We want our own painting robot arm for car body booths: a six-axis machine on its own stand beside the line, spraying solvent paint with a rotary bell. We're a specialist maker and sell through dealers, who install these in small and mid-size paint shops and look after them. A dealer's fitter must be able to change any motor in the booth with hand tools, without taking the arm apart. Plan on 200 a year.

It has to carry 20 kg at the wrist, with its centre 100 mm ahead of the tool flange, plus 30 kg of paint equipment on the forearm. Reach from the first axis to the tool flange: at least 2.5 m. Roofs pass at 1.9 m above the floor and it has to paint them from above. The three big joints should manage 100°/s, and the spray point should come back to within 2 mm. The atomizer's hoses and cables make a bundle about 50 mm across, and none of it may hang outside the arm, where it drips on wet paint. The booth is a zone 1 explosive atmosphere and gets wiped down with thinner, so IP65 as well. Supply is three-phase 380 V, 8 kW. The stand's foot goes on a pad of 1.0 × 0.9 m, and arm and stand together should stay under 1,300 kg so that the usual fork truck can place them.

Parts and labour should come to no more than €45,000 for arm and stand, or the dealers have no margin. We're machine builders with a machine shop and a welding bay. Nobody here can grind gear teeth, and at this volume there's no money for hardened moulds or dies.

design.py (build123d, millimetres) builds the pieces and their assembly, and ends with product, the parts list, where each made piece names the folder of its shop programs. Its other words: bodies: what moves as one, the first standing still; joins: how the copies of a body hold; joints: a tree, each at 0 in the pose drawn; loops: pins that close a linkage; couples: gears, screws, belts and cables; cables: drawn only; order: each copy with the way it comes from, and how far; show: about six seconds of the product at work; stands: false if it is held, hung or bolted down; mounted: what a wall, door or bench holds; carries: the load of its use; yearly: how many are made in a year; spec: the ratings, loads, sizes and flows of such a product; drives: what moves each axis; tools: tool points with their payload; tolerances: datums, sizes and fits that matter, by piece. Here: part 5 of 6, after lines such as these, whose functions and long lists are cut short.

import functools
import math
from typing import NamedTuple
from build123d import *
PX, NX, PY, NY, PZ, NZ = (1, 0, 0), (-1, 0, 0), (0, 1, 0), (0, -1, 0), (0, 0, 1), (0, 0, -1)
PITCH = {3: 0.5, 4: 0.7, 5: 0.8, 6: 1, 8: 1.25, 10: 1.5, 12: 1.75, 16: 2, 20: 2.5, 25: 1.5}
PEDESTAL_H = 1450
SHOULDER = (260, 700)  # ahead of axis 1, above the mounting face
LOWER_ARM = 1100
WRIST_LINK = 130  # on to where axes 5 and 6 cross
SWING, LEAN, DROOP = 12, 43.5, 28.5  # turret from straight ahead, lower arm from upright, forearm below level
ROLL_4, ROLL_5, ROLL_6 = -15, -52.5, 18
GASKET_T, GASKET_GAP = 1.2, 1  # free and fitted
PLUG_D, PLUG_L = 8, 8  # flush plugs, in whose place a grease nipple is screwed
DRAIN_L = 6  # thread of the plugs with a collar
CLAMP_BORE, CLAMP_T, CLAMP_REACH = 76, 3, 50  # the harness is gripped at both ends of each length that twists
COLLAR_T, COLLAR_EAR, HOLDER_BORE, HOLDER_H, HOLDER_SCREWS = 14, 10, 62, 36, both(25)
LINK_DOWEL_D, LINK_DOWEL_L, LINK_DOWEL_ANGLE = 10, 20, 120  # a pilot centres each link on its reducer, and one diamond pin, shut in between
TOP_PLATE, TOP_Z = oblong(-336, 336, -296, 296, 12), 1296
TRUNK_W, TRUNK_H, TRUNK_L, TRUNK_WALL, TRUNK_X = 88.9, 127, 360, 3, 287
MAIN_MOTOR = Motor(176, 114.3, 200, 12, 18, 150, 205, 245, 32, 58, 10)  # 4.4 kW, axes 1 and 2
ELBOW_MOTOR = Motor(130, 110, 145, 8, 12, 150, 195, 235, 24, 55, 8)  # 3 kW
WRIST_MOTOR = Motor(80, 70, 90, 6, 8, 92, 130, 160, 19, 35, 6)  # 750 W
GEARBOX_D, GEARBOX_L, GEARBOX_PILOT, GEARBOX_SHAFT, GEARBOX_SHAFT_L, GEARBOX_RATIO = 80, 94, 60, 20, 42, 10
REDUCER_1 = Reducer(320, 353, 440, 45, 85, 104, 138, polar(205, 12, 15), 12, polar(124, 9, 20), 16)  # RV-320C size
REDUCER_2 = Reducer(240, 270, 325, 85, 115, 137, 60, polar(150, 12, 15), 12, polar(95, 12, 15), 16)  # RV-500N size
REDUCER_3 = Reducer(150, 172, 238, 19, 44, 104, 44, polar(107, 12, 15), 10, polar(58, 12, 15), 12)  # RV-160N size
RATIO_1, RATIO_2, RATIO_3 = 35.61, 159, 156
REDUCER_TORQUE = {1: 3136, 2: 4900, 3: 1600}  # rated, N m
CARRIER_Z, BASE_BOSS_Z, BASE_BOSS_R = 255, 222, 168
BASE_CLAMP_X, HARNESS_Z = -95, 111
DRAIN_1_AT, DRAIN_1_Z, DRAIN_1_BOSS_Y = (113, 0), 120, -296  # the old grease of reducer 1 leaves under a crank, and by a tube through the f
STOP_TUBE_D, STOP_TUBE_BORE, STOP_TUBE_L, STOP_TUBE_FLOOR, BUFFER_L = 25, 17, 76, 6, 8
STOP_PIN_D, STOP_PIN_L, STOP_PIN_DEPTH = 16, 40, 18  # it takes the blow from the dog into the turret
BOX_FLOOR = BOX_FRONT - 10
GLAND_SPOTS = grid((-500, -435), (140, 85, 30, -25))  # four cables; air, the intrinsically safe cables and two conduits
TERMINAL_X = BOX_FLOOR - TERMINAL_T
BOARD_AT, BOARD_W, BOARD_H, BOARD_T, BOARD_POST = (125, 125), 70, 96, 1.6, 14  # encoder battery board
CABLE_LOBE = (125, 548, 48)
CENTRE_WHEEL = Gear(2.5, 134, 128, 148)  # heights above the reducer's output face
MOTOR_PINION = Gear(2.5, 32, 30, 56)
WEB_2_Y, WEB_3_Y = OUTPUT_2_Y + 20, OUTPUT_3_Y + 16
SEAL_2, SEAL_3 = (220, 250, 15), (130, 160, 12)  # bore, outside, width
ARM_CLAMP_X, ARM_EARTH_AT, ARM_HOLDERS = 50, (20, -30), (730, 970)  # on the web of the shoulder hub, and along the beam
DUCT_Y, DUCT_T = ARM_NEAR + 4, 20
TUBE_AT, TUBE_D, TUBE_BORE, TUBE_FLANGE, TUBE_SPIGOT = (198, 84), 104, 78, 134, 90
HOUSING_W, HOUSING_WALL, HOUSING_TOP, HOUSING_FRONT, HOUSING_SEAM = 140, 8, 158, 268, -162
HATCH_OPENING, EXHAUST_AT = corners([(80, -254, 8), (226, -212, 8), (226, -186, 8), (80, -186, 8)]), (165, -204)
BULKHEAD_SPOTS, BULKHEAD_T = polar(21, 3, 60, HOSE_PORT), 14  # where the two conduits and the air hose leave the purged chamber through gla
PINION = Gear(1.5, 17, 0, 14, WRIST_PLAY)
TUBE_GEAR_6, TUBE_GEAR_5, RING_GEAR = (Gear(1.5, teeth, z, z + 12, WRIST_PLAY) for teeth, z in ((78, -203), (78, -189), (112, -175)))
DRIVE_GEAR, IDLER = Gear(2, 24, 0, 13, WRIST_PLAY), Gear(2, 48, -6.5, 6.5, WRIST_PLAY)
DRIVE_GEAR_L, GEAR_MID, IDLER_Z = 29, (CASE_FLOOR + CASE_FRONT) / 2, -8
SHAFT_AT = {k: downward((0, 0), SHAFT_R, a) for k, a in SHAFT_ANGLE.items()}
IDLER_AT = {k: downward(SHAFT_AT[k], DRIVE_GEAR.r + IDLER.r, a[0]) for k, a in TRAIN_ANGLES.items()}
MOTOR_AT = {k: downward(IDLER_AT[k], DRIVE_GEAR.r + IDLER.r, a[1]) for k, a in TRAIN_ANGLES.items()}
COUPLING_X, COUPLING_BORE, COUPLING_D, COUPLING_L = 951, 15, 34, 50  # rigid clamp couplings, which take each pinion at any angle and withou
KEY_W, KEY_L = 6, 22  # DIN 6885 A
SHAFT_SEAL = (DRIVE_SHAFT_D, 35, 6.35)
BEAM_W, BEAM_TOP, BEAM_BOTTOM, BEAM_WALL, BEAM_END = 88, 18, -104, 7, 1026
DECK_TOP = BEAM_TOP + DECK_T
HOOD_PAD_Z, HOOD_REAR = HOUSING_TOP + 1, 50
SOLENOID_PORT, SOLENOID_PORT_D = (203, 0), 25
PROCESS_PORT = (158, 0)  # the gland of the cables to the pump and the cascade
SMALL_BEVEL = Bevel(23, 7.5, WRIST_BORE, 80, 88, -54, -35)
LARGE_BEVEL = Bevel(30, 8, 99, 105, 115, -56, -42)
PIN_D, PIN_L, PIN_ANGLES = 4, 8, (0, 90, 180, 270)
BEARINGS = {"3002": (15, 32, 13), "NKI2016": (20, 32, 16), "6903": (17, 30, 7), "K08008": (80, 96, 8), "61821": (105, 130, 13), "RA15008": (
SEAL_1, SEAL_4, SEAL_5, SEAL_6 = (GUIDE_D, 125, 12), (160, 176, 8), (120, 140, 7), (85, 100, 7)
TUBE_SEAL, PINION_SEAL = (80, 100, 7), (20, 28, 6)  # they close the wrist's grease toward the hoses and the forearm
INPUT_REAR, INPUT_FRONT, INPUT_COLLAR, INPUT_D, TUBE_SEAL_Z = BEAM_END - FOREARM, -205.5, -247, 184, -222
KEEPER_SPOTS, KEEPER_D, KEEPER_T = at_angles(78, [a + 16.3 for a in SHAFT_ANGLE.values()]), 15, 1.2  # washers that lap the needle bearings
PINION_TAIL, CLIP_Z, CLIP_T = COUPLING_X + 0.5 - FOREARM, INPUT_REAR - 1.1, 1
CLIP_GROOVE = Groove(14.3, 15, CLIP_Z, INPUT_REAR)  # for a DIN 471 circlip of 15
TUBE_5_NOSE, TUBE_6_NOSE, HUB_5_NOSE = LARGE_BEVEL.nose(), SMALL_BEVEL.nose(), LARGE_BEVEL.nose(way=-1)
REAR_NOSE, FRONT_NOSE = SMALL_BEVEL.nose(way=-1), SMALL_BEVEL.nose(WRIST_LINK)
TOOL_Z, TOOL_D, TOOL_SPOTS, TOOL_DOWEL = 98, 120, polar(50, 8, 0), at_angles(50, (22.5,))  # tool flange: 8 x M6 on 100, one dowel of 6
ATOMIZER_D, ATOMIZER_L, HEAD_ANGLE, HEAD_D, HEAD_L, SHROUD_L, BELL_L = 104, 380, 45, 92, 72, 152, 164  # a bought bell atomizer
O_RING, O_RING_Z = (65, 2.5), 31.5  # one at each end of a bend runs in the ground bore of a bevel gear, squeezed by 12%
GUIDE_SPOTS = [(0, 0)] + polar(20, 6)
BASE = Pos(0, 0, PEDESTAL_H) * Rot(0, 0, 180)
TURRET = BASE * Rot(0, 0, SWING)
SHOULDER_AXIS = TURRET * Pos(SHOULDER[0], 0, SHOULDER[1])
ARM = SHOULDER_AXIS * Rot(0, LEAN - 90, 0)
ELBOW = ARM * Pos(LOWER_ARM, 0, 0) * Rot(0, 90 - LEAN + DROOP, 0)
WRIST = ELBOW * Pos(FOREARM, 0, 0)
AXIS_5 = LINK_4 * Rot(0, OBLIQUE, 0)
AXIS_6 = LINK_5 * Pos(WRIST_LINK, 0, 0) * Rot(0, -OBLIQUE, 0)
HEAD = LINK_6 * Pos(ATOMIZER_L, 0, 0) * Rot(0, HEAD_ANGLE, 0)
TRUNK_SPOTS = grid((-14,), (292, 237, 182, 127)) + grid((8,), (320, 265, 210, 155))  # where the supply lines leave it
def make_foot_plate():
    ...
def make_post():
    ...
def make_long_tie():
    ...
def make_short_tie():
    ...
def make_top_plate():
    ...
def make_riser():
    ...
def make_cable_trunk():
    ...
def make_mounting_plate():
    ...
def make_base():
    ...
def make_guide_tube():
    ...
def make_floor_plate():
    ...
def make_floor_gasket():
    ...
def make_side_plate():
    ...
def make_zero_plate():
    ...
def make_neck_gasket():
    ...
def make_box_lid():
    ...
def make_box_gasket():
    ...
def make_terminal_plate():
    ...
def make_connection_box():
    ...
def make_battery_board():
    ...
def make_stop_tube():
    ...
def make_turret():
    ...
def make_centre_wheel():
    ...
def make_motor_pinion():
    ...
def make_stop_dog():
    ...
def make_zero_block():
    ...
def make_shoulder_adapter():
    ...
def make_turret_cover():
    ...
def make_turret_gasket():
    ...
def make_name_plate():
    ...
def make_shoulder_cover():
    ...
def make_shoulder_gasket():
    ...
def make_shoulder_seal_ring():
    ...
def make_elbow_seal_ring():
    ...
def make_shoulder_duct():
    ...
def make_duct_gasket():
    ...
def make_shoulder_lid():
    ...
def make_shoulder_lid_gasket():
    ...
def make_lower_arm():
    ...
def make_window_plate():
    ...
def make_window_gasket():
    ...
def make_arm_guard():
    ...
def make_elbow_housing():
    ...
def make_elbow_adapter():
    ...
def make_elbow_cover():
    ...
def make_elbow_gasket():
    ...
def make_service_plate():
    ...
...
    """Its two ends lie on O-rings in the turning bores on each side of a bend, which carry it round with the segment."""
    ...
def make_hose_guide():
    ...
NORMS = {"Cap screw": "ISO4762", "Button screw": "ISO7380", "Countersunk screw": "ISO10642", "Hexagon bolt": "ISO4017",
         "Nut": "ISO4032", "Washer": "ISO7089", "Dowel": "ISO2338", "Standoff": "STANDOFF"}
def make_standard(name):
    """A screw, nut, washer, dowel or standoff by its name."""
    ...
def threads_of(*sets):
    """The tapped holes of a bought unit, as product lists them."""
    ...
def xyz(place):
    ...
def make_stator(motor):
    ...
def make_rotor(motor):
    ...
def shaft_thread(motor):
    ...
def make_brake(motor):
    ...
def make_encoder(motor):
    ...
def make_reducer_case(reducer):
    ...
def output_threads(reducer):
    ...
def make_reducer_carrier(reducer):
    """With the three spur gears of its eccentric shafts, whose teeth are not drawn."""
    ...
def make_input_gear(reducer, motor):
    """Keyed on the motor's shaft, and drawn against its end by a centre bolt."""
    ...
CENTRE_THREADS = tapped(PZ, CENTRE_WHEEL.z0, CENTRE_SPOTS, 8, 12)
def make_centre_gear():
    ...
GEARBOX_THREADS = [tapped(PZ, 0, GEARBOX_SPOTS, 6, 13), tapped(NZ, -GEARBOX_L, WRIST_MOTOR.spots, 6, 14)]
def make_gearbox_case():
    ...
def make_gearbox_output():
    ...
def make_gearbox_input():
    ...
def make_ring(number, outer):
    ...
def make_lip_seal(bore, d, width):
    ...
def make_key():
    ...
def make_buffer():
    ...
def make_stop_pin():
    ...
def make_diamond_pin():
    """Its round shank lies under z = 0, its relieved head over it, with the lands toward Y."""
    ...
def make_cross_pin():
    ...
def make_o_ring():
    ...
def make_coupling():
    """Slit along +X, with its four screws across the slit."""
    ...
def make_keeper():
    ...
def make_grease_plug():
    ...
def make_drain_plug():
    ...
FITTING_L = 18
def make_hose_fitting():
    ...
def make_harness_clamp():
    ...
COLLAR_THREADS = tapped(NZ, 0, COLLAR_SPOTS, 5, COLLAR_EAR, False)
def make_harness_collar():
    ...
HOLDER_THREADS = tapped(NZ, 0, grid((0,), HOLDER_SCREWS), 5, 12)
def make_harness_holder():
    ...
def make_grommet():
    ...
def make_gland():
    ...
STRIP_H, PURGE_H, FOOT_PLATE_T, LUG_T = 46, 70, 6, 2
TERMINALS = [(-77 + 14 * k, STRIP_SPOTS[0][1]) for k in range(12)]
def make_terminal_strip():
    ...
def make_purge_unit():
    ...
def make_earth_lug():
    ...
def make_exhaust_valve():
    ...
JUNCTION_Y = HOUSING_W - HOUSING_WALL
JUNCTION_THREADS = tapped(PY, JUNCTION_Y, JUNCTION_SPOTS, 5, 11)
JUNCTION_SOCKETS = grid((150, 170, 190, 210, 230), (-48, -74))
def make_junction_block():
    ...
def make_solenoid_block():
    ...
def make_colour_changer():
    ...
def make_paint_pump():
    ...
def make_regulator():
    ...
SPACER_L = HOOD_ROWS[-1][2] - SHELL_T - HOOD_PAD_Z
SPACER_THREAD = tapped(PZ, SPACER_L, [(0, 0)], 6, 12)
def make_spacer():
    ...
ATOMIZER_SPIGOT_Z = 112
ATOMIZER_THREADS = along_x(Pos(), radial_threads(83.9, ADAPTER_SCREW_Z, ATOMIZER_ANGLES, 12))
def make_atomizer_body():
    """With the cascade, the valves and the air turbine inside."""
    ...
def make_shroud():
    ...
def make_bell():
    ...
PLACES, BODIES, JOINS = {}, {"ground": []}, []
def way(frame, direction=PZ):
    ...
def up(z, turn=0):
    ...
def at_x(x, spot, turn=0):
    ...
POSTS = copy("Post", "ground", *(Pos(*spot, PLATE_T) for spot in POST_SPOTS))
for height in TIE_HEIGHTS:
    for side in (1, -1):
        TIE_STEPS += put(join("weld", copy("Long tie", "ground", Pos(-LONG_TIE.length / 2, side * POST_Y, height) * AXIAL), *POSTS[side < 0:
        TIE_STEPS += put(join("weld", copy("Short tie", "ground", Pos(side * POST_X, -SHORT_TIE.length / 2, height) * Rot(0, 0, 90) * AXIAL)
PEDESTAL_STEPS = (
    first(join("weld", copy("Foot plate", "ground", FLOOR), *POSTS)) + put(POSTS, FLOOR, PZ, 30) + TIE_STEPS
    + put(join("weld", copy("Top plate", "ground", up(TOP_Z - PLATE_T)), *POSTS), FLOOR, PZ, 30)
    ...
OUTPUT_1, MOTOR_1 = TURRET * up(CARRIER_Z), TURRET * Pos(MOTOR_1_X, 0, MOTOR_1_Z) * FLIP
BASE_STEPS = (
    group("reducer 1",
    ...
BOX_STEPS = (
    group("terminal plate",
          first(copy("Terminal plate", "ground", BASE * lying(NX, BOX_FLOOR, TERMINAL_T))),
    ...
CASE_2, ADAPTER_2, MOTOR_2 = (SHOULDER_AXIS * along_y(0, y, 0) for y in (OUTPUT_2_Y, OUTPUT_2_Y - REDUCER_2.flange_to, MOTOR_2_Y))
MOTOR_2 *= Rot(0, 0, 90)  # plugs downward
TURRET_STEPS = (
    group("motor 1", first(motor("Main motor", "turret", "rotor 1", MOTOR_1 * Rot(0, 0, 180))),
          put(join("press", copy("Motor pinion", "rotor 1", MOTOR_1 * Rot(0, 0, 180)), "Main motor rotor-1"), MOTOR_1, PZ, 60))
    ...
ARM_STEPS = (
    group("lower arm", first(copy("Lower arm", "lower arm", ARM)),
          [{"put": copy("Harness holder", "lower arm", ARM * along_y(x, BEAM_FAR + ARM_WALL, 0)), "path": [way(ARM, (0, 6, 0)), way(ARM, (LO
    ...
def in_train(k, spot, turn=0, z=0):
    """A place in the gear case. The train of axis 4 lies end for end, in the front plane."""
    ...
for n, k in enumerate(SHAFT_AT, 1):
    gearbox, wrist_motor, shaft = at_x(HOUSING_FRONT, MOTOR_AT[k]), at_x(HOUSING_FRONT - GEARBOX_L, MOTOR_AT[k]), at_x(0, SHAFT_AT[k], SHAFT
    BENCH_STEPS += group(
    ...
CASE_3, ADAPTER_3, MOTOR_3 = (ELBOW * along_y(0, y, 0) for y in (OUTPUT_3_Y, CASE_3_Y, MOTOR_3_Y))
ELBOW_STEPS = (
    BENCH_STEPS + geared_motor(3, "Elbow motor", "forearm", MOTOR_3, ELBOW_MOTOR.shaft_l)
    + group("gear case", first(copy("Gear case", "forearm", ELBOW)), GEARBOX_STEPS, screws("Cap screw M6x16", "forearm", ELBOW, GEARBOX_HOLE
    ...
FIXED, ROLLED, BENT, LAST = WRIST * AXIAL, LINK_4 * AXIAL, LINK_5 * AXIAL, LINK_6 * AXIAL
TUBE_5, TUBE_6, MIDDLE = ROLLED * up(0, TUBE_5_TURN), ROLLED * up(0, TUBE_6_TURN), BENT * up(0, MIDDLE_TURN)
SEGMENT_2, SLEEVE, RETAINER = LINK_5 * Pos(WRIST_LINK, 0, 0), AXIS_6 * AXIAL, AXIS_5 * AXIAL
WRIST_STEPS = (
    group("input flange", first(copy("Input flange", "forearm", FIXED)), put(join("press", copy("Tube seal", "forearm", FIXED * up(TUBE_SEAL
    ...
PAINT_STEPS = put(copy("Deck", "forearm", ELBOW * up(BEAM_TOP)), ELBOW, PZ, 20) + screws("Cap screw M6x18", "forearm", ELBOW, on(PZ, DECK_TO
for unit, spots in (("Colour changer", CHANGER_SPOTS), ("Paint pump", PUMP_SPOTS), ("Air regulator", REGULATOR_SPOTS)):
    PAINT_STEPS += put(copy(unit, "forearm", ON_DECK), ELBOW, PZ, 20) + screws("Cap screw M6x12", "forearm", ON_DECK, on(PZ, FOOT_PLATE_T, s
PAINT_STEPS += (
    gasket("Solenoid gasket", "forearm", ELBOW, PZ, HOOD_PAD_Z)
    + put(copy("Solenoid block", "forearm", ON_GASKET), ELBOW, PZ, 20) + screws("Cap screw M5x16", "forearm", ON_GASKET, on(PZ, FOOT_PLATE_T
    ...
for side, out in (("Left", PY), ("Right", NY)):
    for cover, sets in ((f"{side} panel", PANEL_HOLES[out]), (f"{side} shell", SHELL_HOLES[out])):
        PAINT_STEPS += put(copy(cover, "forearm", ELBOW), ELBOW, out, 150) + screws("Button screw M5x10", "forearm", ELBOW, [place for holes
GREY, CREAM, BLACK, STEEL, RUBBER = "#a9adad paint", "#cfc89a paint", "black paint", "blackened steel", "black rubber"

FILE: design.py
MADE = {
    ("mild steel S235", CREAM): ["Foot plate", "Post", "Long tie", "Short tie", "Top plate", "Riser", "Mounting plate"],
    ("mild steel S235", BLACK): ["Cable trunk", "Zero plate"],
    ("mild steel S235", GREY): ["Floor plate", "Hatch", "Service plate", "Zero block"],
    ("mild steel S235", "zinc steel"): ["Terminal plate", "Stop tube"],
    ("steel DC01", "steel"): ["Small shim", "Large shim"],
    ("steel C45", "steel"): ["Shoulder adapter", "Guide tube", "Gear flange", "Bearing spacer"],
    ("steel C45", GREY): ["Stop dog"],
    ("alloy steel 42CrMo4", GREY): ["Roll hub"],
    ("cast iron", GREY): ["Base"],
    ("ductile iron", GREY): ["Turret"],
    ("aluminium A356", GREY): ["Connection box", "Turret cover", "Shoulder cover", "Shoulder duct", "Shoulder lid", "Lower arm", "Elbow housing", "Elbow cover", "Elbow duct", "Elbow lid",
                               "Forearm", "First segment", "Second segment"],  # lower arm, elbow housing and forearm in temper T6, for the preload of their screws
    ("aluminium A356", BLACK): ["Arm guard"],
    ("aluminium 6061-T6", GREY): ["Box lid", "Elbow tube", "Gear case", "Wrist housing", "Bearing retainer"],
    ("aluminium 6061-T6", BLACK): ["Window plate", "Atomizer adapter"],
    ("aluminium 6061-T6", "aluminium"): ["Elbow adapter", "Deck", "Clamp ring"],
    ("aluminium 7075-T6", "aluminium"): ["Input flange", "Flange sleeve"],
    ("aluminium 5052-H32", "dark grey paint"): ["Name plate", "Side plate"],
    ("case-hardening steel 16MnCr5", "steel"): ["Centre wheel", "Motor pinion", "Drive gear", "Idler", "Pinion shaft 4", "Pinion shaft 5", "Pinion shaft 6", "Ring gear",
                                                "Outer tube gear", "Inner tube gear", "Large bevel", "Small bevel"],
    ("alloy steel 42CrMo4", "steel"): ["Drive shaft", "Idler pin", "Outer tube", "Inner tube", "Middle hub", "Middle tube"],
    ("stainless steel 420", "stainless steel"): ["Tool flange", "Shoulder seal ring", "Elbow seal ring"],
    ("rubber FKM", RUBBER): ["Floor gasket", "Neck gasket", "Box gasket", "Turret gasket", "Shoulder gasket", "Duct gasket", "Shoulder lid gasket", "Window gasket", "Elbow gasket",
                             "Hatch gasket", "Service gasket", "Solenoid gasket", "Elbow lid gasket"],
    ("PP ESD", "#a9adad plastic"): ["Left shell", "Right shell", "Hood"],  # an antistatic grade, which thinners leave alone
    ("PP ESD", "#d8d0bc plastic"): ["Left panel", "Right panel"],
    ("PTFE", "white plastic"): ["Liner"],
    ("PA12", "white plastic"): ["Liner bend"],
    ("acetal (POM)", "white plastic"): ["Hose guide"],
    ("FR4", "green"): ["Battery board"]}
PIECES = {name: {"folder": name.lower().replace(" ", "_"), "material": material, "finish": finish} for (material, finish), names in MADE.items() for name in names}
STANDARD = [name for name in PLACES if name.rsplit(" ", 1)[0] in NORMS]
PIECES.update({name: {"bought": f"{NORMS[name.rsplit(' ', 1)[0]]} {name.rsplit(' ', 1)[1]}"} for name in STANDARD})
PIECES["O-ring"] = {"bought": f"ORING {O_RING[0]}x{O_RING[1]}", "material": "rubber FKM", "finish": RUBBER}
for name, threads in (("Small bevel", [SMALL_BEVEL]), ("Large bevel", [LARGE_BEVEL]), ("Outer tube", [TUBE_5_NOSE]), ("Inner tube", [TUBE_6_NOSE]), ("Middle hub", [HUB_5_NOSE]),
                      ("Middle tube", [REAR_NOSE, FRONT_NOSE]), ("Tool flange", [REAR_NOSE])):
    PIECES[name]["threads"] = [{"male": male, "d": d, "pitch": pitch, "from": [0, 0, z0], "to": [0, 0, z1]} for d, z0, z1, male, pitch in (end.thread for end in threads)]


def bought(name, what, material, finish, grams, *threads):
    PIECES[name] = {"bought": what, "material": material, "finish": finish, "grams": grams, **({"threads": sum(threads, [])} if threads else {})}


def stud(d, length):
    return [{"male": True, "d": d, "pitch": PITCH[d], "from": [0, 0, 0], "to": [0, 0, -length]}]


for size, sizes, what, grams in (("Main motor", MAIN_MOTOR, "AC servo motor 4.4 kW 400 V, 28 N m (72 peak), to 3500 rpm, oil seal", (14500, 5500, 3000, 500)),
                                 ("Elbow motor", ELBOW_MOTOR, "AC servo motor 3 kW 400 V, 14.3 N m (43 peak), to 3500 rpm, oil seal", (8700, 3200, 1700, 400)),
                                 ("Wrist motor", WRIST_MOTOR, "AC servo motor 750 W 400 V, 2.4 N m (7.2 peak), to 5000 rpm", (1700, 600, 650, 150))):
    for part, finish, weight in zip(("stator", "rotor", "brake", "encoder"), (BLACK, "steel", "dark grey paint", "red plastic"), grams):
        bought(f"{size} {part}", f"{what}, with thermal protector, 24 V brake and absolute encoder", "steel", finish, weight, *[threads_of(shaft_thread(sizes))] * (part == "rotor"))
for n, reducer, what, gear, grams in ((1, REDUCER_1, f"hollow cycloidal reducer RV-320C, {RATIO_1} : 1, {REDUCER_TORQUE[1]} N m, with centre gear", "centre gear", (36000, 43500, 6500)),
                                      (2, REDUCER_2, f"cycloidal reducer RV-500N, {RATIO_2} : 1, {REDUCER_TORQUE[2]} N m, with input gear", "input gear", (20000, 37000, 600)),
                                      (3, REDUCER_3, f"cycloidal reducer RV-160N, {RATIO_3} : 1, {REDUCER_TORQUE[3]} N m, with input gear", "input gear", (9500, 12600, 400))):
    bought(f"Reducer {n} case", what, "steel", STEEL, grams[0])
    bought(f"Reducer {n} carrier", what, "steel", "steel", grams[1], threads_of(output_threads(reducer)))
    bought(f"Reducer {n} {gear}", what, "steel", "steel", grams[2], *[threads_of(CENTRE_THREADS)] * (n == 1))
GEARBOX = f"planetary gearbox size 80, {GEARBOX_RATIO} : 1, backlash under 3 arcmin, with clamp hub for a shaft of {WRIST_MOTOR.shaft}"
bought("Gearbox case", GEARBOX, "steel", "aluminium", 1500, threads_of(*GEARBOX_THREADS))
bought("Gearbox output", GEARBOX, "steel", "steel", 600)
bought("Gearbox input", GEARBOX, "steel", "steel", 200)
for number, kind, grams in (("6903", "", 0), ("3002", "sealed double-row angular contact bearing", 44), ("NKI2016", "needle roller bearing with inner ring", 48),
                            ("K08008", "thin-section angular contact ball bearing, 30 degrees, type AR0,", 100), ("61821", "ball bearing", 320),
                            ("RA15008", "crossed roller bearing", 200), ("RB11012", "crossed roller bearing", 400)):
    for part in ("inner ring", "outer ring"):
        if kind:
            bought(f"Bearing {number} {part}", f"{kind} {number}, {' x '.join(map(str, BEARINGS[number]))}", "steel", "steel", grams / 2)
        else:
            PIECES[f"Bearing {number} {part}"] = {"bought": f"BEARING {number}"}
for name, sizes, grams in (("Axis 1 seal", SEAL_1, 70), ("Axis 2 seal", SEAL_2, 220), ("Axis 3 seal", SEAL_3, 110), ("Axis 4 seal", SEAL_4, 45), ("Axis 5 seal", SEAL_5, 40),
                           ("Axis 6 seal", SEAL_6, 22), ("Shaft seal", SHAFT_SEAL, 6), ("Tube seal", TUBE_SEAL, 25), ("Pinion seal", PINION_SEAL, 4)):
    bought(name, f"radial shaft seal {' x '.join(map(str, sizes))} FKM, packed with grease", "rubber FKM", RUBBER, grams)
bought("Key", f"parallel key DIN 6885 A {KEY_W} x {KEY_W} x {KEY_L}", "steel", "steel", 6)
bought("Circlip", f"circlip DIN 471 {CLIP_GROOVE.skin} x {CLIP_T}", "spring steel", STEEL, 0.7)
PIECES["Circlip"]["flexible"] = True
bought("Buffer", f"polyurethane plug buffer {STOP_TUBE_D} x {BUFFER_L}, for a bore of {STOP_TUBE_BORE}", "TPU", "black plastic", 8)
bought("Stop pin", f"hardened dowel pin ISO 8734 {STOP_PIN_D} m6 x {STOP_PIN_L}", "bearing steel 100Cr6", "steel", 63)
bought("Diamond pin", f"hardened straight diamond locating pin {LINK_DOWEL_D} x {LINK_DOWEL_L}, shank m6, head f7", "bearing steel 100Cr6", "steel", 10)
bought("Cross pin", f"hardened dowel pin ISO 8734 {PIN_D} m6 x {PIN_L}", "bearing steel 100Cr6", "steel", 0.8)
bought("Shaft coupling", f"rigid clamp coupling, bore {COUPLING_BORE}, {COUPLING_D} x {COUPLING_L}, four M5 screws, 110 N m", "steel", STEEL, 270)
bought("Keeper", f"large washer ISO 7093 M5, {KEEPER_D} x {KEEPER_T}", "steel", "zinc steel", 1.4)
bought("Grease plug", f"flush screw plug M{PLUG_D} with hexagon socket", "steel", STEEL, 2, stud(PLUG_D, PLUG_L))
bought("Drain plug", f"screw plug M{PLUG_D} with collar, hexagon and sealing ring", "steel", STEEL, 10, stud(PLUG_D, DRAIN_L))
bought("Hose fitting", f"straight compression fitting M{PLUG_D} for a tube of 8", "brass", "nickel", 15, stud(PLUG_D, PLUG_L))
bought("Harness clamp", f"rubber-lined two-screw pipe clamp, {CLAMP_BORE} mm", "steel", "zinc steel", 95)
bought("Harness collar", f"strain relief flange with split rubber insert, {CLAMP_BORE} mm", "PA6", "black plastic", 60, threads_of(COLLAR_THREADS))
bought("Harness holder", f"split hose package holder with rubber insert, {HOLDER_BORE} mm", "PA6", "black plastic", 35, threads_of(HOLDER_THREADS))
bought("Grommet", "grommet for a hole of 20, bore 17", "rubber NBR", RUBBER, 2)
bought("Cable gland", "Ex cable gland M25 x 1.5 with strain relief, its insert to suit the lines", "brass", "nickel", 85, stud(25, 10))
bought("Terminal strip", "modular terminal strip, 12 plug-in modules of 6 to 25 poles, 500 V 40 A", "PA6", "grey plastic", 450)
bought("Purge unit", "purge unit: valve with intrinsically safe pilot, pressure switch, relief valve and three outlets", "aluminium", "aluminium", 900)
bought("Earth lug", "ring terminal M5, 6 mm2, with captive serrated washer", "copper", "tin", 3)
bought("Exhaust valve", "purge exhaust valve with spark arrester and intrinsically safe flow switch, 16 mm", "stainless steel 304", "stainless steel", 40)
bought("Junction block", "plug-in distribution block, 10 sockets, 500 V 16 A", "PA6", "black plastic", 250, threads_of(JUNCTION_THREADS))
bought("Solenoid block", "valve terminal with 8 intrinsically safe solenoid valves 0.5 W, and terminals for two more such circuits", "aluminium", "aluminium", 1200)
bought("Colour changer", "colour changer with 8 air-piloted valves, for colours, solvent, flushing air and cup wash, and a port for the dump line", "stainless steel 316", "stainless steel", 4500)
bought("Paint pump", "paint metering gear pump 3 cm3 with Ex servo drive 24 V 100 W", "stainless steel 316", "stainless steel", 6500)
bought("Air regulator", "regulator block: two boosters with intrinsically safe proportional pilots, 4 to 20 mA, for turbine and shaping air, and a fixed one for bearing air", "aluminium", "aluminium", 1500)
bought("Spacer", f"hexagon spacer M6 x {SPACER_L}, male and female", "aluminium", "aluminium", 42, stud(6, 10), threads_of(SPACER_THREAD))
ATOMIZER = "electrostatic rotary bell atomizer 90 kV with air turbine, trigger and dump valves and cascade, 24 V 2 A"
bought("Atomizer body", ATOMIZER, "acetal (POM)", "black plastic", 5200, threads_of(ATOMIZER_THREADS))
bought("Atomizer shroud", ATOMIZER, "aluminium", "aluminium", 900)
bought("Atomizer bell", ATOMIZER, "aluminium", "aluminium", 60)


def hinge(name, parent, child, frame, direction=PX, at=(0, 0, 0), **more):
    return {"name": name, "type": "hinge", "on": parent, "moves": child, "at": xyz(frame * Pos(at)), "axis": way(frame, direction), **more}


def loose(body, parent, frame, direction=PX, at=(0, 0, 0)):
    """The hinge of a gear, shaft or rotor, named as its body."""
    return hinge(body, parent, body, frame, direction, at)


def couple(follows, drive, ratio, follower, driver, **more):
    return {"follows": follows, "drive": drive, "ratio": ratio, "between": [follower, driver], **more}


def held(axis):
    """While one axis of the wrist runs, the controller holds the others."""
    return {f"axis {k}": 0 for k in range(1, 7) if k != axis}


def pin_loop(tube, gear, place):
    return {"between": [tube, gear], "at": xyz(place), "axis": way(place)}


JOINTS = [
    hinge("axis 1", "ground", "turret", BASE, PZ, (0, 0, CARRIER_Z + 50), range=[-120 - SWING, 120 - SWING]),
    hinge("axis 2", "turret", "lower arm", SHOULDER_AXIS, PY, range=[-60 - LEAN, 120 - LEAN]),
    hinge("axis 3", "lower arm", "forearm", ELBOW, PY, (0, 100, 0), range=[LEAN - DROOP - 90, LEAN - DROOP + 65]),
    hinge("axis 4", "forearm", "first segment", WRIST, at=(-126, 0, 0), range=[-720 - ROLL_4, 720 - ROLL_4], after=held(4)),
    hinge("axis 5", "first segment", "second segment", AXIS_5, at=(58, 0, 0), range=[-720 - ROLL_5, 720 - ROLL_5], after=held(5)),
    hinge("axis 6", "second segment", "flange", AXIS_6, at=(64, 0, 0), range=[-410 - ROLL_6, 410 - ROLL_6], after=held(6)),
    hinge("bell", "flange", "bell", HEAD, at=(SHROUD_L - 20, 0, 0), holds_by="load"),
    loose("centre wheel", "turret", OUTPUT_1, PZ, (0, 0, 114)), loose("rotor 1", "turret", MOTOR_1, NZ), loose("rotor 2", "turret", MOTOR_2, PZ), loose("rotor 3", "forearm", MOTOR_3, PZ),
    loose("tube 5", "first segment", WRIST, at=(-100, 0, 0)), loose("tube 6", "tube 5", WRIST, at=(-115, 0, 0)), loose("middle tube", "second segment", AXIS_5, at=(65, 0, 0)),
    loose("gear 5", "forearm", WRIST, at=(-183, 0, 0)), loose("gear 6", "forearm", WRIST, at=(-197, 0, 0)),
    hinge("hose guide", "forearm", "hose guide", WRIST, at=(INPUT_REAR + 4, 0, 0), slack=True)]
# The wrist is a differential: gear 5 turns by axes 4 and 5, and gear 6 by all three. The controller keeps the sum of the three within a turn, for the hoses' sake.
LOOPS = [pin_loop("tube 5", "gear 5", TUBE_5 * TUBE_5_PINS[0].places[0]), pin_loop("tube 6", "gear 6", TUBE_6 * TUBE_6_PINS[0].places[0])]
COUPLES = [
    couple("centre wheel", "axis 1", -RATIO_1, "Reducer 1 centre gear-1", "Reducer 1 case-1", unit=True),
    couple("rotor 1", "centre wheel", -CENTRE_WHEEL.teeth / MOTOR_PINION.teeth, "Motor pinion-1", "Centre wheel-1"),
    couple("rotor 2", "axis 2", RATIO_2, "Reducer 2 input gear-1", "Reducer 2 carrier-1", unit=True),
    couple("rotor 3", "axis 3", -RATIO_3, "Reducer 3 input gear-1", "Reducer 3 carrier-1", unit=True),
    couple("tube 5", "axis 5", 1, "Large bevel-1", "Large bevel-2"),
    couple("middle tube", "axis 6", 1, "Small bevel-1", "Small bevel-3"),
    couple("tube 6", "middle tube", 1, "Small bevel-4", "Small bevel-2"),
    couple("shaft 4", "axis 4", RING_GEAR.teeth / PINION.teeth, "Pinion shaft 4-1", "Ring gear-1"),
    couple("shaft 5", "gear 5", -TUBE_GEAR_5.teeth / PINION.teeth, "Pinion shaft 5-1", "Outer tube gear-1"),
    couple("shaft 6", "gear 6", -TUBE_GEAR_6.teeth / PINION.teeth, "Pinion shaft 6-1", "Inner tube gear-1")]
for n, k in enumerate(SHAFT_AT, 1):
    JOINTS += [loose(f"shaft {k}", "forearm", at_x(BEAM_END + 22, SHAFT_AT[k]), PZ), loose(f"idler {k}", "forearm", in_train(k, IDLER_AT[k], 0, IDLER_Z), NZ if k == 4 else PZ),
               loose(f"output {k}", "forearm", at_x(HOUSING_FRONT - 20, MOTOR_AT[k]), PZ), loose(f"rotor {k}", "forearm", at_x(HOUSING_FRONT - GEARBOX_L, MOTOR_AT[k]), PZ)]
    COUPLES += [couple(f"idler {k}", f"shaft {k}", -DRIVE_GEAR.teeth / IDLER.teeth, f"Idler-{n}", f"Drive gear-{2 * n}"),
                couple(f"output {k}", f"idler {k}", -IDLER.teeth / DRIVE_GEAR.teeth, f"Drive gear-{2 * n - 1}", f"Idler-{n}"),
                couple(f"rotor {k}", f"output {k}", GEARBOX_RATIO, f"Gearbox input-{n}", f"Gearbox output-{n}", unit=True)]


def drive(axis, size, n, ratio, speed, **more):
    """Torques at the joint: the motor's, as its amplifier limits it, through gearing that passes 80% of it, and no more than the reducer is rated for."""
    rated, peak = (round(0.8 * ratio * torque) for torque in {"Main motor": (28, 65), "Elbow motor": (14.3, 29), "Wrist motor": (2.4, 5.5)}[size])
    return {"joint": f"axis {axis}", "by": [f"{size} stator-{n}", f"{size} rotor-{n}"], "rated": min(rated, REDUCER_TORQUE.get(axis, rated)), "peak": peak, "speed": speed, "brake": True, **more}


TUBE_RATIO = GEARBOX_RATIO * TUBE_GEAR_5.teeth / PINION.teeth
DRIVES = [drive(1, "Main motor", 1, RATIO_1 * CENTRE_WHEEL.teeth / MOTOR_PINION.teeth, 120), drive(2, "Main motor", 2, RATIO_2, 120), drive(3, "Elbow motor", 1, RATIO_3, 120),
          drive(4, "Wrist motor", 1, GEARBOX_RATIO * RING_GEAR.teeth / PINION.teeth, 360), drive(5, "Wrist motor", 2, TUBE_RATIO, 420, **{"with": "axis 4"}),
          drive(6, "Wrist motor", 3, TUBE_RATIO, 530, **{"with": "axis 5"})]  # motor 6 turns with axis 4 too


def route(body, frame, *points):
    return [(body, (frame * Pos(point)).position) for point in points]


def beside(corners, a, b):
    """The corners of one line of a flat bundle: a along the axis of each bend, b across it."""
    out, wide = [], None
    for (_, p), (body, q), (_, s) in zip(corners, corners[1:], corners[2:]):
        into, on_to = (q - p).normalized(), (s - q).normalized()
        axis = into.cross(on_to).normalized()
        wide = -axis if wide and wide.dot(axis) < 0 else axis
        before, after = wide.cross(into), wide.cross(on_to)
        out.append((body, q + wide * a + (before + after) * (b / (1 + before.dot(after)))))
    return out


def station(body, point, direction):
    return [body, [round(v, 2) for v in point], [round(v, 4) for v in direction.normalized()]]


def cable(d, finish, corners, beyond=(), bend=4):
    """A cable along straight runs, with a bend of so many diameters' radius at each corner."""
    through = [station(*corners[0], corners[1][1] - corners[0][1])]
    for (_, p), (body, q), (_, s) in zip(corners, corners[1:], corners[2:]):
        into, on_to = (q - p).normalized(), (s - q).normalized()
        run = max(bend * d * math.tan(math.radians(into.get_angle(on_to)) / 2), 8)
        through += [station(body, q - into * run, into), station(body, q + on_to * run, on_to)]
    return {"d": d, "finish": finish, "through": through + [station(*corners[-1], corners[-1][1] - corners[-2][1]), *beyond]}


def in_base(*points):
    return route("ground", BASE, *points)


def in_turret(*points):
    return route("turret", TURRET, *points)


def in_forearm(*points):
    return route("forearm", ELBOW, *points)


def plugged(body, place, run):
    """The last corner before a plug, and its mouth."""
    return route(body, place, (0, 0, run), (0, 0, 0))


def through_wrist(spot):
    """A hose from the inlet guide through the liner and both bends to the atomizer."""
    later = ROLL_5 + ROLL_6
    stations = [("first segment", ROLLED * up(-36, later)), ("first segment", RETAINER * up(36, later)), ("second segment", BENT * up(WRIST_LINK - 36, ROLL_6)),
                ("second segment", SLEEVE * up(36, ROLL_6)), ("flange", LAST * up(TOOL_Z)), ("flange", LAST * up(ATOMIZER_SPIGOT_Z))]
    return [[body, xyz(place * Pos(spot)), way(place)] for body, place in stations]


def to_atomizer(d, finish, hole, line):
    y, z = from_down(GUIDE_SPOTS)[hole]
    return cable(d, finish, line + in_forearm((BEAM_END - 56, y, z), (BEAM_END + 20, y, z)), through_wrist(GUIDE_SPOTS[hole]))

DUCT_WAY, TUBE_WAY = DUCT_Y + 37, TUBE_AT[0] + 4
HARNESS = (in_base((-410, 0, HARNESS_Z), (0, 0, HARNESS_Z)) + in_turret((0, 0, 524), (-6, DUCT_WAY, 524), (SHOULDER[0], DUCT_WAY, SHOULDER[1]))
           + route("lower arm", ARM, (0, 180, 0), (LOWER_ARM, 200, 0)) + in_forearm((0, DUCT_WAY, 0), (TUBE_WAY, DUCT_WAY, TUBE_AT[1]), (TUBE_WAY, 0, TUBE_AT[1])))
STRIP_X, STRIP_LOW = TERMINAL_X - 36, TERMINALS[0][1] - 16


def from_strip(terminal, a, b):
    """From a terminal down to the window in the base."""
    return in_base((STRIP_X, -TERMINALS[terminal][0], STRIP_LOW), (STRIP_X, -a, HARNESS_Z + b))


def from_purge_unit(z, a, b):
    return in_base((STRIP_X + 10, -107, z), (STRIP_X + 10, -a, HARNESS_Z + b))


def from_gland(n, dx=0, dy=0):
    """From inside the trunk, in a loop, up through a gland."""
    (x, y), (height, along) = GLAND_SPOTS[n], TRUNK_SPOTS[n]
    z, y_out, rear = TOP_Z + TRUNK_H / 2 + height - PEDESTAL_H + dx, along - TRUNK_L / 2 + dy, n < 4
    return in_base((-TRUNK_X, y_out, z), *[(-TRUNK_X - 70, y_out, z)] * rear, (x + dx, y + dy, z - 22 * rear))


def supply(d, finish, gland, terminal):
    """A cable of the cabinet, to its module of the terminal strip."""
    y, z = TERMINALS[terminal]
    return cable(d, finish, from_gland(gland) + in_base((*GLAND_SPOTS[gland], z), (TERMINAL_X - STRIP_H, -y, z)))


def to_socket(n, drop):
    x, z = JUNCTION_SOCKETS[n]
    return in_forearm((x, drop, z), (x, JUNCTION_Y - 32, z))


def down_tube(a, b, y):
    """One line of the harness from the base to the level y in the elbow housing."""
    line = beside(HARNESS, a, b)
    return line + [("forearm", line[-1][1] + Vector(way(ELBOW, (0, y - (ELBOW.inverse() * Pos(line[-1][1])).position.Y, 0))))]


def out_of_chamber(a, b, gland):
    """One hose of the harness from the base to the forearm, through a gland of the gear case."""
    return beside(HARNESS, a, b) + in_forearm((TUBE_AT[0] - 8, *BULKHEAD_SPOTS[gland]), (365, *BULKHEAD_SPOTS[gland]))


def through_hood_pad(terminal, a, b, dy):
    """A cable of the harness from the terminal strip up through the gland under the hood."""
    x, y = PROCESS_PORT[0], PROCESS_PORT[1] + dy
    return from_strip(terminal, a, b) + beside(HARNESS, a, b) + in_forearm((x + 28, 50 + y, 84), (x, y, 84), (x, y, 236), (300, 5 * y, 236))


def conduit(gland, a, port, z):
    """Two hoses of 6 in a solvent-tight conduit, unbroken from the trunk to the colour changer."""
    line = from_gland(gland) + in_base((*GLAND_SPOTS[gland], HARNESS_Z + FLUID_ROW)) + out_of_chamber(a, FLUID_ROW, port)
    return cable(15, PAINT, line + in_forearm((405, BULKHEAD_SPOTS[port][0], z), (425, BULKHEAD_SPOTS[port][0], z)), bend=3.05)


FLUID_ROW, POWER_ROW, SIGNAL_ROW, TURRET_ROW = -13, 1, 12, 24  # across the harness
POWER, SIGNAL, SAFE, PAINT, AIR, EARTH = "black rubber", "#3a4a3c rubber", "#4090d0 plastic", "#a0522d plastic", "#1f8080 plastic", "#c8c020 plastic"
M1, M2, M3 = ([place * mouth for mouth in size.plugs] for size, place in ((MAIN_MOTOR, MOTOR_1 * Rot(0, 0, 180)), (MAIN_MOTOR, MOTOR_2), (ELBOW_MOTOR, MOTOR_3)))
LOBE_X = CABLE_LOBE[0]


def up_guide(a, b):
    """One line of the harness that ends in the turret, as far as the top of the collar."""
    return beside(HARNESS, a, b)[:1] + in_turret((-b, -a, 505))


# Supply rails, all from the cabinet outside the booth (380 V three-phase, 8 kVA, fused there). Its stop circuit, the purge pressure switch and the exhaust flow switch open the contactors of every rail that isn't intrinsically safe:
#   amplifiers 1 and 2, 400 V, 16 A (41 A peak) each: a supply cable of 4 x 4 + 2 x 1 mm2 each, terminal strip, the same cable on to each main motor
#   amplifier 3, 400 V, 10 A (21 A peak): the third supply cable, terminal strip, a cable of 4 x 1.5 + 2 x 0.5 mm2 to the elbow motor
#   amplifiers 4 to 6, 400 V, 2.5 A (6 A peak) each: the third supply cable, terminal strip, wrist trunk, junction block, a cable of 4 x 0.5 + 2 x 0.25 mm2 to each wrist motor
#   brakes, 24 V, 4.5 A in all, one output of the safety board each: the pair in each motor's power cable
#   encoders, 5 V, 1 A in all, one serial input of each amplifier: signal cable, terminal strip, own cables to motors 1 and 2, encoder trunk and junction block to motors 3 to 6
#   encoder backup, 3.3 V at 0.3 mA from a lithium cell of 3.6 V, fused on its board: battery board, its lead to the terminal strip, a pair in each encoder cable
#   pump drive, 24 V, 4.2 A, and the atomizer's cascade and speed sensor, 24 V, 2 A, each on its own fused output of the paint controller: signal cable, terminal strip, one unbroken cable each
#   intrinsically safe, a barrier in the cabinet for each circuit (under 28 V and 93 mA), in blue cables that pass the terminal strip unbroken:
#     purge valve and pressure switch, on the purge controller: their own cable
#     eight solenoid valves, on the paint controller: the valve cable, to the solenoid block
#     two proportional pilots, 4 to 20 mA, on the paint controller, which holds the bell's speed by its sensor: the valve cable, then their lead from the block's terminals
#     exhaust flow switch, on the purge controller, which starts its purge time only once air leaves there: the valve cable, then its lead from the block's terminals
#   earth: a core of each supply cable, terminal strip, a wire to the lug on the terminal plate, one to the lug in the lower arm, a core to each motor and the screen of the atomizer's cable
# Purge air: from the purge unit into the connection box, and by three tubes to the far ends of the covers of motors 1, 2 and 3; from all four through base, guide tube, turret, ducts, arm and elbow housing to the exhaust valve.
# Process air: a hose to the regulator, which feeds turbine, bearing and shaping air and the solenoid block, and through that the changer's flushing air.
# Paint: two colours in one conduit, solvent and the dump line in the other. Both conduits are open to the outside at each end, so that a hose that leaks drains out of the purged chambers.
# From the colour changer paint goes to pump and atomizer, and waste comes back by the dump line. The solenoids work two colours, solvent, flushing air, cup wash, trigger, dump and the turbine's brake.
# The tubes to the changer are drawn as one, and so are those to the atomizer's valves; the hoses in the conduits and all spare length are not drawn
CABLES = [
    supply(15, POWER, 0, 2), supply(14, POWER, 1, 5), supply(14, POWER, 2, 6), supply(15, POWER, 3, 8),
    cable(10, AIR, from_gland(4) + in_base((-435, 140, 90), (-478, 50, 100), (-478, -35, 100), (-420, -62, 100), (-420, -107, 100))),
    cable(5, SAFE, from_gland(5, -4.5) + in_base((-439.5, 85, 70), (-490, 40, 144), (-490, -135, 144), (TERMINAL_X - PURGE_H - 24, -135, 144))),
    cable(8, SAFE, from_gland(5, 3) + in_base((-432, 85, HARNESS_Z + SIGNAL_ROW), (-392, 14, HARNESS_Z + SIGNAL_ROW)) + beside(HARNESS, -14, SIGNAL_ROW)
          + in_forearm((SOLENOID_PORT[0] + 4, 0, 96), (SOLENOID_PORT[0] + 4, 0, HOOD_PAD_Z + GASKET_GAP))),
    cable(4, SAFE, in_forearm((EXHAUST_AT[0] - 7, 129, EXHAUST_AT[1]), (115, 129, EXHAUST_AT[1]), (85, 118, EXHAUST_AT[1]), (62, 118, EXHAUST_AT[1] + 14), (62, 118, -140), (135, 20, -90), (SOLENOID_PORT[0] - 4, -7, 20),
                              (SOLENOID_PORT[0] - 4, -7, HOOD_PAD_Z + GASKET_GAP))),
    cable(5, SAFE, in_forearm((227, -36, 176), (420, -36, 176), (600, -48, 176), (740, -40, 110), (765, -12, 110), (792, -12, 110))),
    cable(4, EARTH, from_strip(10, 24, 10) + beside(HARNESS, 24, 10)[:4] + route("lower arm", ARM, (-12, 170, -20), *((ARM_EARTH_AT[0] - 16, y, ARM_EARTH_AT[1]) for y in (120, WEB_2_Y + LUG_T)))),
    cable(4, EARTH, in_base((STRIP_X, -77, STRIP_LOW), (STRIP_X, -77, 60), (TERMINAL_X - 3, -34, 60), (TERMINAL_X - 3, -18, 60))),
    cable(3, "red plastic", in_base((TERMINAL_X - STRIP_H, 77, 198), (-432, 77, 198), (-432, 125, 166), (BOX_FLOOR - BOARD_POST - 9, 125, 166))),
    cable(14, POWER, from_strip(6, 8, TURRET_ROW) + up_guide(8, TURRET_ROW) + in_turret((-170, -150, 600), (-358, -100, 612.5)) + plugged("turret", M1[0], 62), bend=3.2),
    cable(7, SIGNAL, from_strip(4, -21, 21) + up_guide(-21, 21) + in_turret((-150, 115, 600), (-334, 80, 660)) + plugged("turret", M1[1], 36)),
    cable(6, AIR, from_purge_unit(150, 21, 21) + up_guide(21, 21) + in_turret((-140, -50, 600), (-140, -50, 680), (-200, -20, 800))),
    cable(14, POWER, from_strip(5, -8, TURRET_ROW) + up_guide(-8, TURRET_ROW)[:1] + in_turret((-TURRET_ROW, 8, 500), (-10, -26, 560), (LOBE_X - 6, -34, 548), (LOBE_X - 6, -150, 545), (SHOULDER[0], -295.5, 548))
          + plugged("turret", M2[0], 0)[1:], bend=3.2),
    cable(7, SIGNAL, from_strip(7, 26, -14) + up_guide(26, -14) + in_turret((LOBE_X + 10, -40, 556), (LOBE_X + 10, -170, 556), (215, -343, 570)) + plugged("turret", M2[1], 36)),
    cable(6, AIR, from_purge_unit(140, 29, -4) + up_guide(29, -4) + in_turret((LOBE_X + 6, -44, 535), (LOBE_X + 6, -130, 535), (215, -330, 545), (330, -345, 590))),
    cable(10, POWER, from_strip(9, 6, POWER_ROW) + down_tube(6, POWER_ROW, -40) + in_forearm((106, -60, 0)) + plugged("forearm", M3[0], 41)),
    cable(12, POWER, from_strip(8, -6, POWER_ROW) + down_tube(-6, POWER_ROW, 0) + to_socket(6, 0), bend=3.5),
    cable(10, SIGNAL, from_strip(3, -18, POWER_ROW) + down_tube(-18, POWER_ROW, 30) + to_socket(8, 30)),
    cable(6, SIGNAL, to_socket(0, 60)[::-1] + in_forearm((104, -60, -40)) + plugged("forearm", M3[1], 28)),
    cable(6, AIR, from_purge_unit(112, 13, SIGNAL_ROW) + down_tube(13, SIGNAL_ROW, -50) + in_forearm((85, -90, 50), (70, -270, 40))),
    conduit(6, -8.5, 2, 56), conduit(7, 8.5, 0, 80),
    cable(10, AIR, from_purge_unit(126, 18, POWER_ROW) + out_of_chamber(18, POWER_ROW, 1) + in_forearm((420, -56, 66), (720, -56, 66), (755, -14, 60), (788, -14, 60))),
    cable(8, AIR, in_base((*DRAIN_1_AT, BASE_BOSS_Z - FITTING_L), (*DRAIN_1_AT, DRAIN_1_Z), (0, -200, DRAIN_1_Z), (0, DRAIN_1_BOSS_Y + FITTING_L, DRAIN_1_Z))),
    cable(6, PAINT, in_forearm((525, 0, 60), (627, 0, 60))),
    cable(6, AIR, in_forearm((788, 16, 60), (750, 16, 60), (715, 58, 90), (420, 58, 176), (270, 20, 176), (227, 20, 176))),
    cable(8, AIR, in_forearm((227, 0, 176), (400, 0, 176), (439, 14, 176), (439, 14, DECK_TOP + 112))),
    cable(7, SIGNAL, through_hood_pad(2, 5, SIGNAL_ROW, 4) + in_forearm((570, 0, 176), (632, 0, 176))),
    to_atomizer(8, SIGNAL, 4, through_hood_pad(1, -4, SIGNAL_ROW, -4) + in_forearm((600, -58, 160), (850, -44, 90))),
    to_atomizer(6, AIR, 5, in_forearm((227, -10, 180), (420, -10, 200), (600, -70, 146), (850, -56, 80))),
    to_atomizer(6, PAINT, 3, in_forearm((703, 26, 60), (735, 26, 60), (775, 52, 60), (870, 40, 56))),
    to_atomizer(6, PAINT, 1, in_forearm((525, -16, 46), (560, -16, 46), (600, -44, 46), (880, -44, 46))),
    to_atomizer(10, AIR, 0, in_forearm((832, 0, 58), (885, 0, 58))),
    to_atomizer(8, AIR, 2, in_forearm((832, 16, 44), (885, 16, 44))),
    to_atomizer(8, AIR, 6, in_forearm((832, -16, 44), (885, -16, 44)))]
for (y, z), sockets in zip(MOTORS, ((3, 4), (1, 9), (7, 5))):
    for side, socket, d, finish in zip((1, -1), sockets, (7, 6), (POWER, SIGNAL)):
        mouth, lane = HOUSING_FRONT - GEARBOX_L - WRIST_MOTOR.length - 10, 0.4 * y + 8 * side - 12
        CABLES.append(cable(d, finish, in_forearm((mouth, y, z + 12 * side), (mouth - 38 + 6 * side, y, z + 12 * side), (mouth - 38 + 6 * side, lane, -112), (JUNCTION_SOCKETS[socket][0] - 50, lane, -112)) + to_socket(socket, 58)))


def copies(name, shape):
    return [place * shape for place in PLACES[name]]


if __name__ == "__main__":
    assembly = Compound(children=[
        *copies("Post", make_post()),  # Post
        *copies("Long tie", make_long_tie()),  # Long tie
        *copies("Short tie", make_short_tie()),  # Short tie
        *copies("Foot plate", make_foot_plate()),  # Foot plate
        *copies("Top plate", make_top_plate()),  # Top plate
        *copies("Riser", make_riser()),  # Riser
        *copies("Mounting plate", make_mounting_plate()),  # Mounting plate
        *copies("Cable trunk", make_cable_trunk()),  # Cable trunk
        *copies("Grommet", make_grommet()),  # Grommet
        *copies("Reducer 1 case", make_reducer_case(REDUCER_1)),  # Reducer 1 case
        *copies("Reducer 1 carrier", make_reducer_carrier(REDUCER_1)),  # Reducer 1 carrier
        *copies("Reducer 1 centre gear", make_centre_gear()),  # Reducer 1 centre gear
        *copies("Centre wheel", make_centre_wheel()),  # Centre wheel
        *copies("Base", make_base()),  # Base
        *copies("Guide tube", make_guide_tube()),  # Guide tube
        *copies("Stop tube", make_stop_tube()),  # Stop tube
        *copies("Buffer", make_buffer()),  # Buffer
        *copies("Zero plate", make_zero_plate()),  # Zero plate
        *copies("Hose fitting", make_hose_fitting()),  # Hose fitting
        *copies("Drain plug", make_drain_plug()),  # Drain plug
        *copies("Side plate", make_side_plate()),  # Side plate
        *copies("Turret", make_turret()),  # Turret
        *copies("Harness collar", make_harness_collar()),  # Harness collar
        *copies("Axis 1 seal", make_lip_seal(*SEAL_1)),  # Axis 1 seal
        *copies("Stop pin", make_stop_pin()),  # Stop pin
        *copies("Diamond pin", make_diamond_pin()),  # Diamond pin
        *copies("Stop dog", make_stop_dog()),  # Stop dog
        *copies("Spacer", make_spacer()),  # Spacer
        *copies("Harness clamp", make_harness_clamp()),  # Harness clamp
        *copies("Floor gasket", make_floor_gasket()),  # Floor gasket
        *copies("Floor plate", make_floor_plate()),  # Floor plate
        *copies("Terminal plate", make_terminal_plate()),  # Terminal plate
        *copies("Neck gasket", make_neck_gasket()),  # Neck gasket
        *copies("Connection box", make_connection_box()),  # Connection box
        *copies("Terminal strip", make_terminal_strip()),  # Terminal strip
        *copies("Purge unit", make_purge_unit()),  # Purge unit
        *copies("Earth lug", make_earth_lug()),  # Earth lug
        *copies("Battery board", make_battery_board()),  # Battery board
        *copies("Cable gland", make_gland()),  # Cable gland
        *copies("Box gasket", make_box_gasket()),  # Box gasket
        *copies("Box lid", make_box_lid()),  # Box lid
        *copies("Main motor stator", make_stator(MAIN_MOTOR)),  # Main motor stator
        *copies("Main motor brake", make_brake(MAIN_MOTOR)),  # Main motor brake
        *copies("Main motor encoder", make_encoder(MAIN_MOTOR)),  # Main motor encoder
        *copies("Main motor rotor", make_rotor(MAIN_MOTOR)),  # Main motor rotor
        *copies("Motor pinion", make_motor_pinion()),  # Motor pinion
        *copies("Grease plug", make_grease_plug()),  # Grease plug
        *copies("Zero block", make_zero_block()),  # Zero block
        *copies("Reducer 2 case", make_reducer_case(REDUCER_2)),  # Reducer 2 case
        *copies("Reducer 2 carrier", make_reducer_carrier(REDUCER_2)),  # Reducer 2 carrier
        *copies("Shoulder adapter", make_shoulder_adapter()),  # Shoulder adapter
        *copies("Reducer 2 input gear", make_input_gear(REDUCER_2, MAIN_MOTOR)),  # Reducer 2 input gear
        *copies("Shoulder gasket", make_shoulder_gasket()),  # Shoulder gasket
        *copies("Shoulder cover", make_shoulder_cover()),  # Shoulder cover
        *copies("Turret gasket", make_turret_gasket()),  # Turret gasket
        *copies("Turret cover", make_turret_cover()),  # Turret cover
        *copies("Name plate", make_name_plate()),  # Name plate
        *copies("Lower arm", make_lower_arm()),  # Lower arm
        *copies("Harness holder", make_harness_holder()),  # Harness holder
        *copies("Axis 2 seal", make_lip_seal(*SEAL_2)),  # Axis 2 seal
        *copies("Shoulder duct", make_shoulder_duct()),  # Shoulder duct
        *copies("Shoulder seal ring", make_shoulder_seal_ring()),  # Shoulder seal ring
        *copies("Duct gasket", make_duct_gasket()),  # Duct gasket
        *copies("Shoulder lid gasket", make_shoulder_lid_gasket()),  # Shoulder lid gasket
        *copies("Shoulder lid", make_shoulder_lid()),  # Shoulder lid
        *copies("Window gasket", make_window_gasket()),  # Window gasket
        *copies("Window plate", make_window_plate()),  # Window plate
        *copies("Arm guard", make_arm_guard()),  # Arm guard
        *copies("Gearbox case", make_gearbox_case()),  # Gearbox case
        *copies("Gearbox output", make_gearbox_output()),  # Gearbox output
        *copies("Gearbox input", make_gearbox_input()),  # Gearbox input
        *copies("Wrist motor stator", make_stator(WRIST_MOTOR)),  # Wrist motor stator
        *copies("Wrist motor brake", make_brake(WRIST_MOTOR)),  # Wrist motor brake
        *copies("Wrist motor encoder", make_encoder(WRIST_MOTOR)),  # Wrist motor encoder
        *copies("Wrist motor rotor", make_rotor(WRIST_MOTOR)),  # Wrist motor rotor
        *copies("Drive gear", make_drive_gear()),  # Drive gear
        *copies("Bearing 3002 inner ring", make_ring("3002", outer=False)),  # Bearing 3002 inner ring
        *copies("Bearing 3002 outer ring", make_ring("3002", outer=True)),  # Bearing 3002 outer ring
        *copies("Idler", make_idler()),  # Idler
        *copies("Idler pin", make_idler_pin()),  # Idler pin
        *copies("Bearing 6903 inner ring", make_ring("6903", outer=False)),  # Bearing 6903 inner ring
        *copies("Bearing 6903 outer ring", make_ring("6903", outer=True)),  # Bearing 6903 outer ring
        *copies("Drive shaft", make_drive_shaft()),  # Drive shaft
        *copies("Key", make_key()),  # Key
        *copies("Shaft coupling", make_coupling()),  # Shaft coupling
        *copies("Pinion seal", make_lip_seal(*PINION_SEAL)),  # Pinion seal
        *copies("Bearing NKI2016 inner ring", make_ring("NKI2016", outer=False)),  # Bearing NKI2016 inner ring
        *copies("Bearing NKI2016 outer ring", make_ring("NKI2016", outer=True)),  # Bearing NKI2016 outer ring
        *copies("Pinion shaft 4", make_pinion_shaft_4()),  # Pinion shaft 4
        *copies("Pinion shaft 5", make_pinion_shaft_5()),  # Pinion shaft 5
        *copies("Pinion shaft 6", make_pinion_shaft_6()),  # Pinion shaft 6
        *copies("Elbow motor stator", make_stator(ELBOW_MOTOR)),  # Elbow motor stator
        *copies("Elbow motor brake", make_brake(ELBOW_MOTOR)),  # Elbow motor brake
        *copies("Elbow motor encoder", make_encoder(ELBOW_MOTOR)),  # Elbow motor encoder
        *copies("Elbow motor rotor", make_rotor(ELBOW_MOTOR)),  # Elbow motor rotor
        *copies("Reducer 3 input gear", make_input_gear(REDUCER_3, ELBOW_MOTOR)),  # Reducer 3 input gear
        *copies("Gear case", make_gear_case()),  # Gear case
        *copies("Elbow housing", make_elbow_housing()),  # Elbow housing
        *copies("Junction block", make_junction_block()),  # Junction block
        *copies("Elbow adapter", make_elbow_adapter()),  # Elbow adapter
        *copies("Reducer 3 case", make_reducer_case(REDUCER_3)),  # Reducer 3 case
        *copies("Reducer 3 carrier", make_reducer_carrier(REDUCER_3)),  # Reducer 3 carrier
        *copies("Elbow tube", make_elbow_tube()),  # Elbow tube
        *copies("Axis 3 seal", make_lip_seal(*SEAL_3)),  # Axis 3 seal
        *copies("Elbow duct", make_elbow_duct()),  # Elbow duct
        *copies("Elbow seal ring", make_elbow_seal_ring()),  # Elbow seal ring
        *copies("Elbow lid gasket", make_elbow_lid_gasket()),  # Elbow lid gasket
        *copies("Elbow lid", make_elbow_lid()),  # Elbow lid
        *copies("Elbow gasket", make_elbow_gasket()),  # Elbow gasket
        *copies("Elbow cover", make_elbow_cover()),  # Elbow cover
        *copies("Service gasket", make_service_gasket()),  # Service gasket
        *copies("Service plate", make_service_plate()),  # Service plate
        *copies("Hatch", make_hatch()),  # Hatch
        *copies("Exhaust valve", make_exhaust_valve()),  # Exhaust valve
        *copies("Hatch gasket", make_hatch_gasket()),  # Hatch gasket
        *copies("Forearm", make_forearm()),  # Forearm
        *copies("Shaft seal", make_lip_seal(*SHAFT_SEAL)),  # Shaft seal
        *copies("Input flange", make_input_flange()),  # Input flange
        *copies("Tube seal", make_lip_seal(*TUBE_SEAL)),  # Tube seal
        *copies("Keeper", make_keeper()),  # Keeper
        *copies("Wrist housing", make_wrist_housing()),  # Wrist housing
        *copies("Bearing RA15008 inner ring", make_ring("RA15008", outer=False)),  # Bearing RA15008 inner ring
        *copies("Bearing RA15008 outer ring", make_ring("RA15008", outer=True)),  # Bearing RA15008 outer ring
        *copies("Clamp ring", make_clamp_ring()),  # Clamp ring
        *copies("Axis 4 seal", make_lip_seal(*SEAL_4)),  # Axis 4 seal
        *copies("Gear flange", make_gear_flange()),  # Gear flange
        *copies("Ring gear", make_ring_gear()),  # Ring gear
        *copies("Cross pin", make_cross_pin()),  # Cross pin
        *copies("Outer tube", make_outer_tube()),  # Outer tube
        *copies("Bearing 61821 inner ring", make_ring("61821", outer=False)),  # Bearing 61821 inner ring
        *copies("Bearing 61821 outer ring", make_ring("61821", outer=True)),  # Bearing 61821 outer ring
        *copies("Large shim", make_large_shim()),  # Large shim
        *copies("Large bevel", make_large_bevel()),  # Large bevel
        *copies("Roll hub", make_roll_hub()),  # Roll hub
        *copies("Outer tube gear", make_outer_tube_gear()),  # Outer tube gear
        *copies("Middle tube", make_middle_tube()),  # Middle tube
        *copies("Small bevel", make_small_bevel()),  # Small bevel
        *copies("Small shim", make_small_shim()),  # Small shim
        *copies("Bearing K08008 inner ring", make_ring("K08008", outer=False)),  # Bearing K08008 inner ring
        *copies("Bearing K08008 outer ring", make_ring("K08008", outer=True)),  # Bearing K08008 outer ring
        *copies("Bearing spacer", make_bearing_spacer()),  # Bearing spacer
        *copies("Middle hub", make_middle_hub()),  # Middle hub
        *copies("Bearing RB11012 inner ring", make_ring("RB11012", outer=False)),  # Bearing RB11012 inner ring
        *copies("Bearing RB11012 outer ring", make_ring("RB11012", outer=True)),  # Bearing RB11012 outer ring
        *copies("Tool flange", make_tool_flange()),  # Tool flange
        *copies("Axis 6 seal", make_lip_seal(*SEAL_6)),  # Axis 6 seal
        *copies("Flange sleeve", make_flange_sleeve()),  # Flange sleeve
        *copies("Liner bend", make_liner_bend()),  # Liner bend
        *copies("O-ring", make_o_ring()),  # O-ring
        *copies("Inner tube", make_inner_tube()),  # Inner tube
        *copies("Inner tube gear", make_inner_tube_gear()),  # Inner tube gear
        *copies("First segment", make_first_segment()),  # First segment
        *copies("Bearing retainer", make_bearing_retainer()),  # Bearing retainer
        *copies("Axis 5 seal", make_lip_seal(*SEAL_5)),  # Axis 5 seal
        *copies("Second segment", make_second_segment()),  # Second segment
        *copies("Liner", make_liner()),  # Liner
        *copies("Hose guide", make_hose_guide()),  # Hose guide
        *copies("Deck", make_deck()),  # Deck
        *copies("Colour changer", make_colour_changer()),  # Colour changer
        *copies("Paint pump", make_paint_pump()),  # Paint pump
        *copies("Air regulator", make_regulator()),  # Air regulator
        *copies("Solenoid gasket", make_solenoid_gasket()),  # Solenoid gasket
        *copies("Solenoid block", make_solenoid_block()),  # Solenoid block
        *copies("Atomizer adapter", make_atomizer_adapter()),  # Atomizer adapter
        *copies("Atomizer body", make_atomizer_body()),  # Atomizer body
        *copies("Atomizer shroud", make_shroud()),  # Atomizer shroud
        *copies("Atomizer bell", make_bell()),  # Atomizer bell
        *copies("Hood", make_hood()),  # Hood
        *copies("Left panel", make_left_panel()),  # Left panel
        *copies("Left shell", make_left_shell()),  # Left shell
        *copies("Right panel", make_right_panel()),  # Right panel
        *copies("Right shell", make_right_shell()),  # Right shell
        *copies("Button screw M3x8", make_standard("Button screw M3x8")),  # Button screw M3x8
        *copies("Button screw M4x8", make_standard("Button screw M4x8")),  # Button screw M4x8
        *copies("Button screw M5x10", make_standard("Button screw M5x10")),  # Button screw M5x10
        *copies("Button screw M5x16", make_standard("Button screw M5x16")),  # Button screw M5x16
        *copies("Button screw M6x12", make_standard("Button screw M6x12")),  # Button screw M6x12
        *copies("Button screw M6x14", make_standard("Button screw M6x14")),  # Button screw M6x14
        *copies("Cap screw M10x30", make_standard("Cap screw M10x30")),  # Cap screw M10x30
        *copies("Cap screw M10x55", make_standard("Cap screw M10x55")),  # Cap screw M10x55
        *copies("Cap screw M10x80", make_standard("Cap screw M10x80")),  # Cap screw M10x80
        *copies("Cap screw M12x35", make_standard("Cap screw M12x35")),  # Cap screw M12x35
        *copies("Cap screw M12x40", make_standard("Cap screw M12x40")),  # Cap screw M12x40
        *copies("Cap screw M12x60", make_standard("Cap screw M12x60")),  # Cap screw M12x60
        *copies("Cap screw M12x65", make_standard("Cap screw M12x65")),  # Cap screw M12x65
        *copies("Cap screw M16x45", make_standard("Cap screw M16x45")),  # Cap screw M16x45
        *copies("Cap screw M16x55", make_standard("Cap screw M16x55")),  # Cap screw M16x55
        *copies("Cap screw M4x12", make_standard("Cap screw M4x12")),  # Cap screw M4x12
        *copies("Cap screw M5x10", make_standard("Cap screw M5x10")),  # Cap screw M5x10
        *copies("Cap screw M5x12", make_standard("Cap screw M5x12")),  # Cap screw M5x12
        *copies("Cap screw M5x16", make_standard("Cap screw M5x16")),  # Cap screw M5x16
        *copies("Cap screw M5x20", make_standard("Cap screw M5x20")),  # Cap screw M5x20
        *copies("Cap screw M5x8", make_standard("Cap screw M5x8")),  # Cap screw M5x8
        *copies("Cap screw M6x12", make_standard("Cap screw M6x12")),  # Cap screw M6x12
        *copies("Cap screw M6x16", make_standard("Cap screw M6x16")),  # Cap screw M6x16
        *copies("Cap screw M6x18", make_standard("Cap screw M6x18")),  # Cap screw M6x18
        *copies("Cap screw M6x20", make_standard("Cap screw M6x20")),  # Cap screw M6x20
        *copies("Cap screw M6x22", make_standard("Cap screw M6x22")),  # Cap screw M6x22
        *copies("Cap screw M6x40", make_standard("Cap screw M6x40")),  # Cap screw M6x40
        *copies("Cap screw M8x20", make_standard("Cap screw M8x20")),  # Cap screw M8x20
        *copies("Cap screw M8x30", make_standard("Cap screw M8x30")),  # Cap screw M8x30
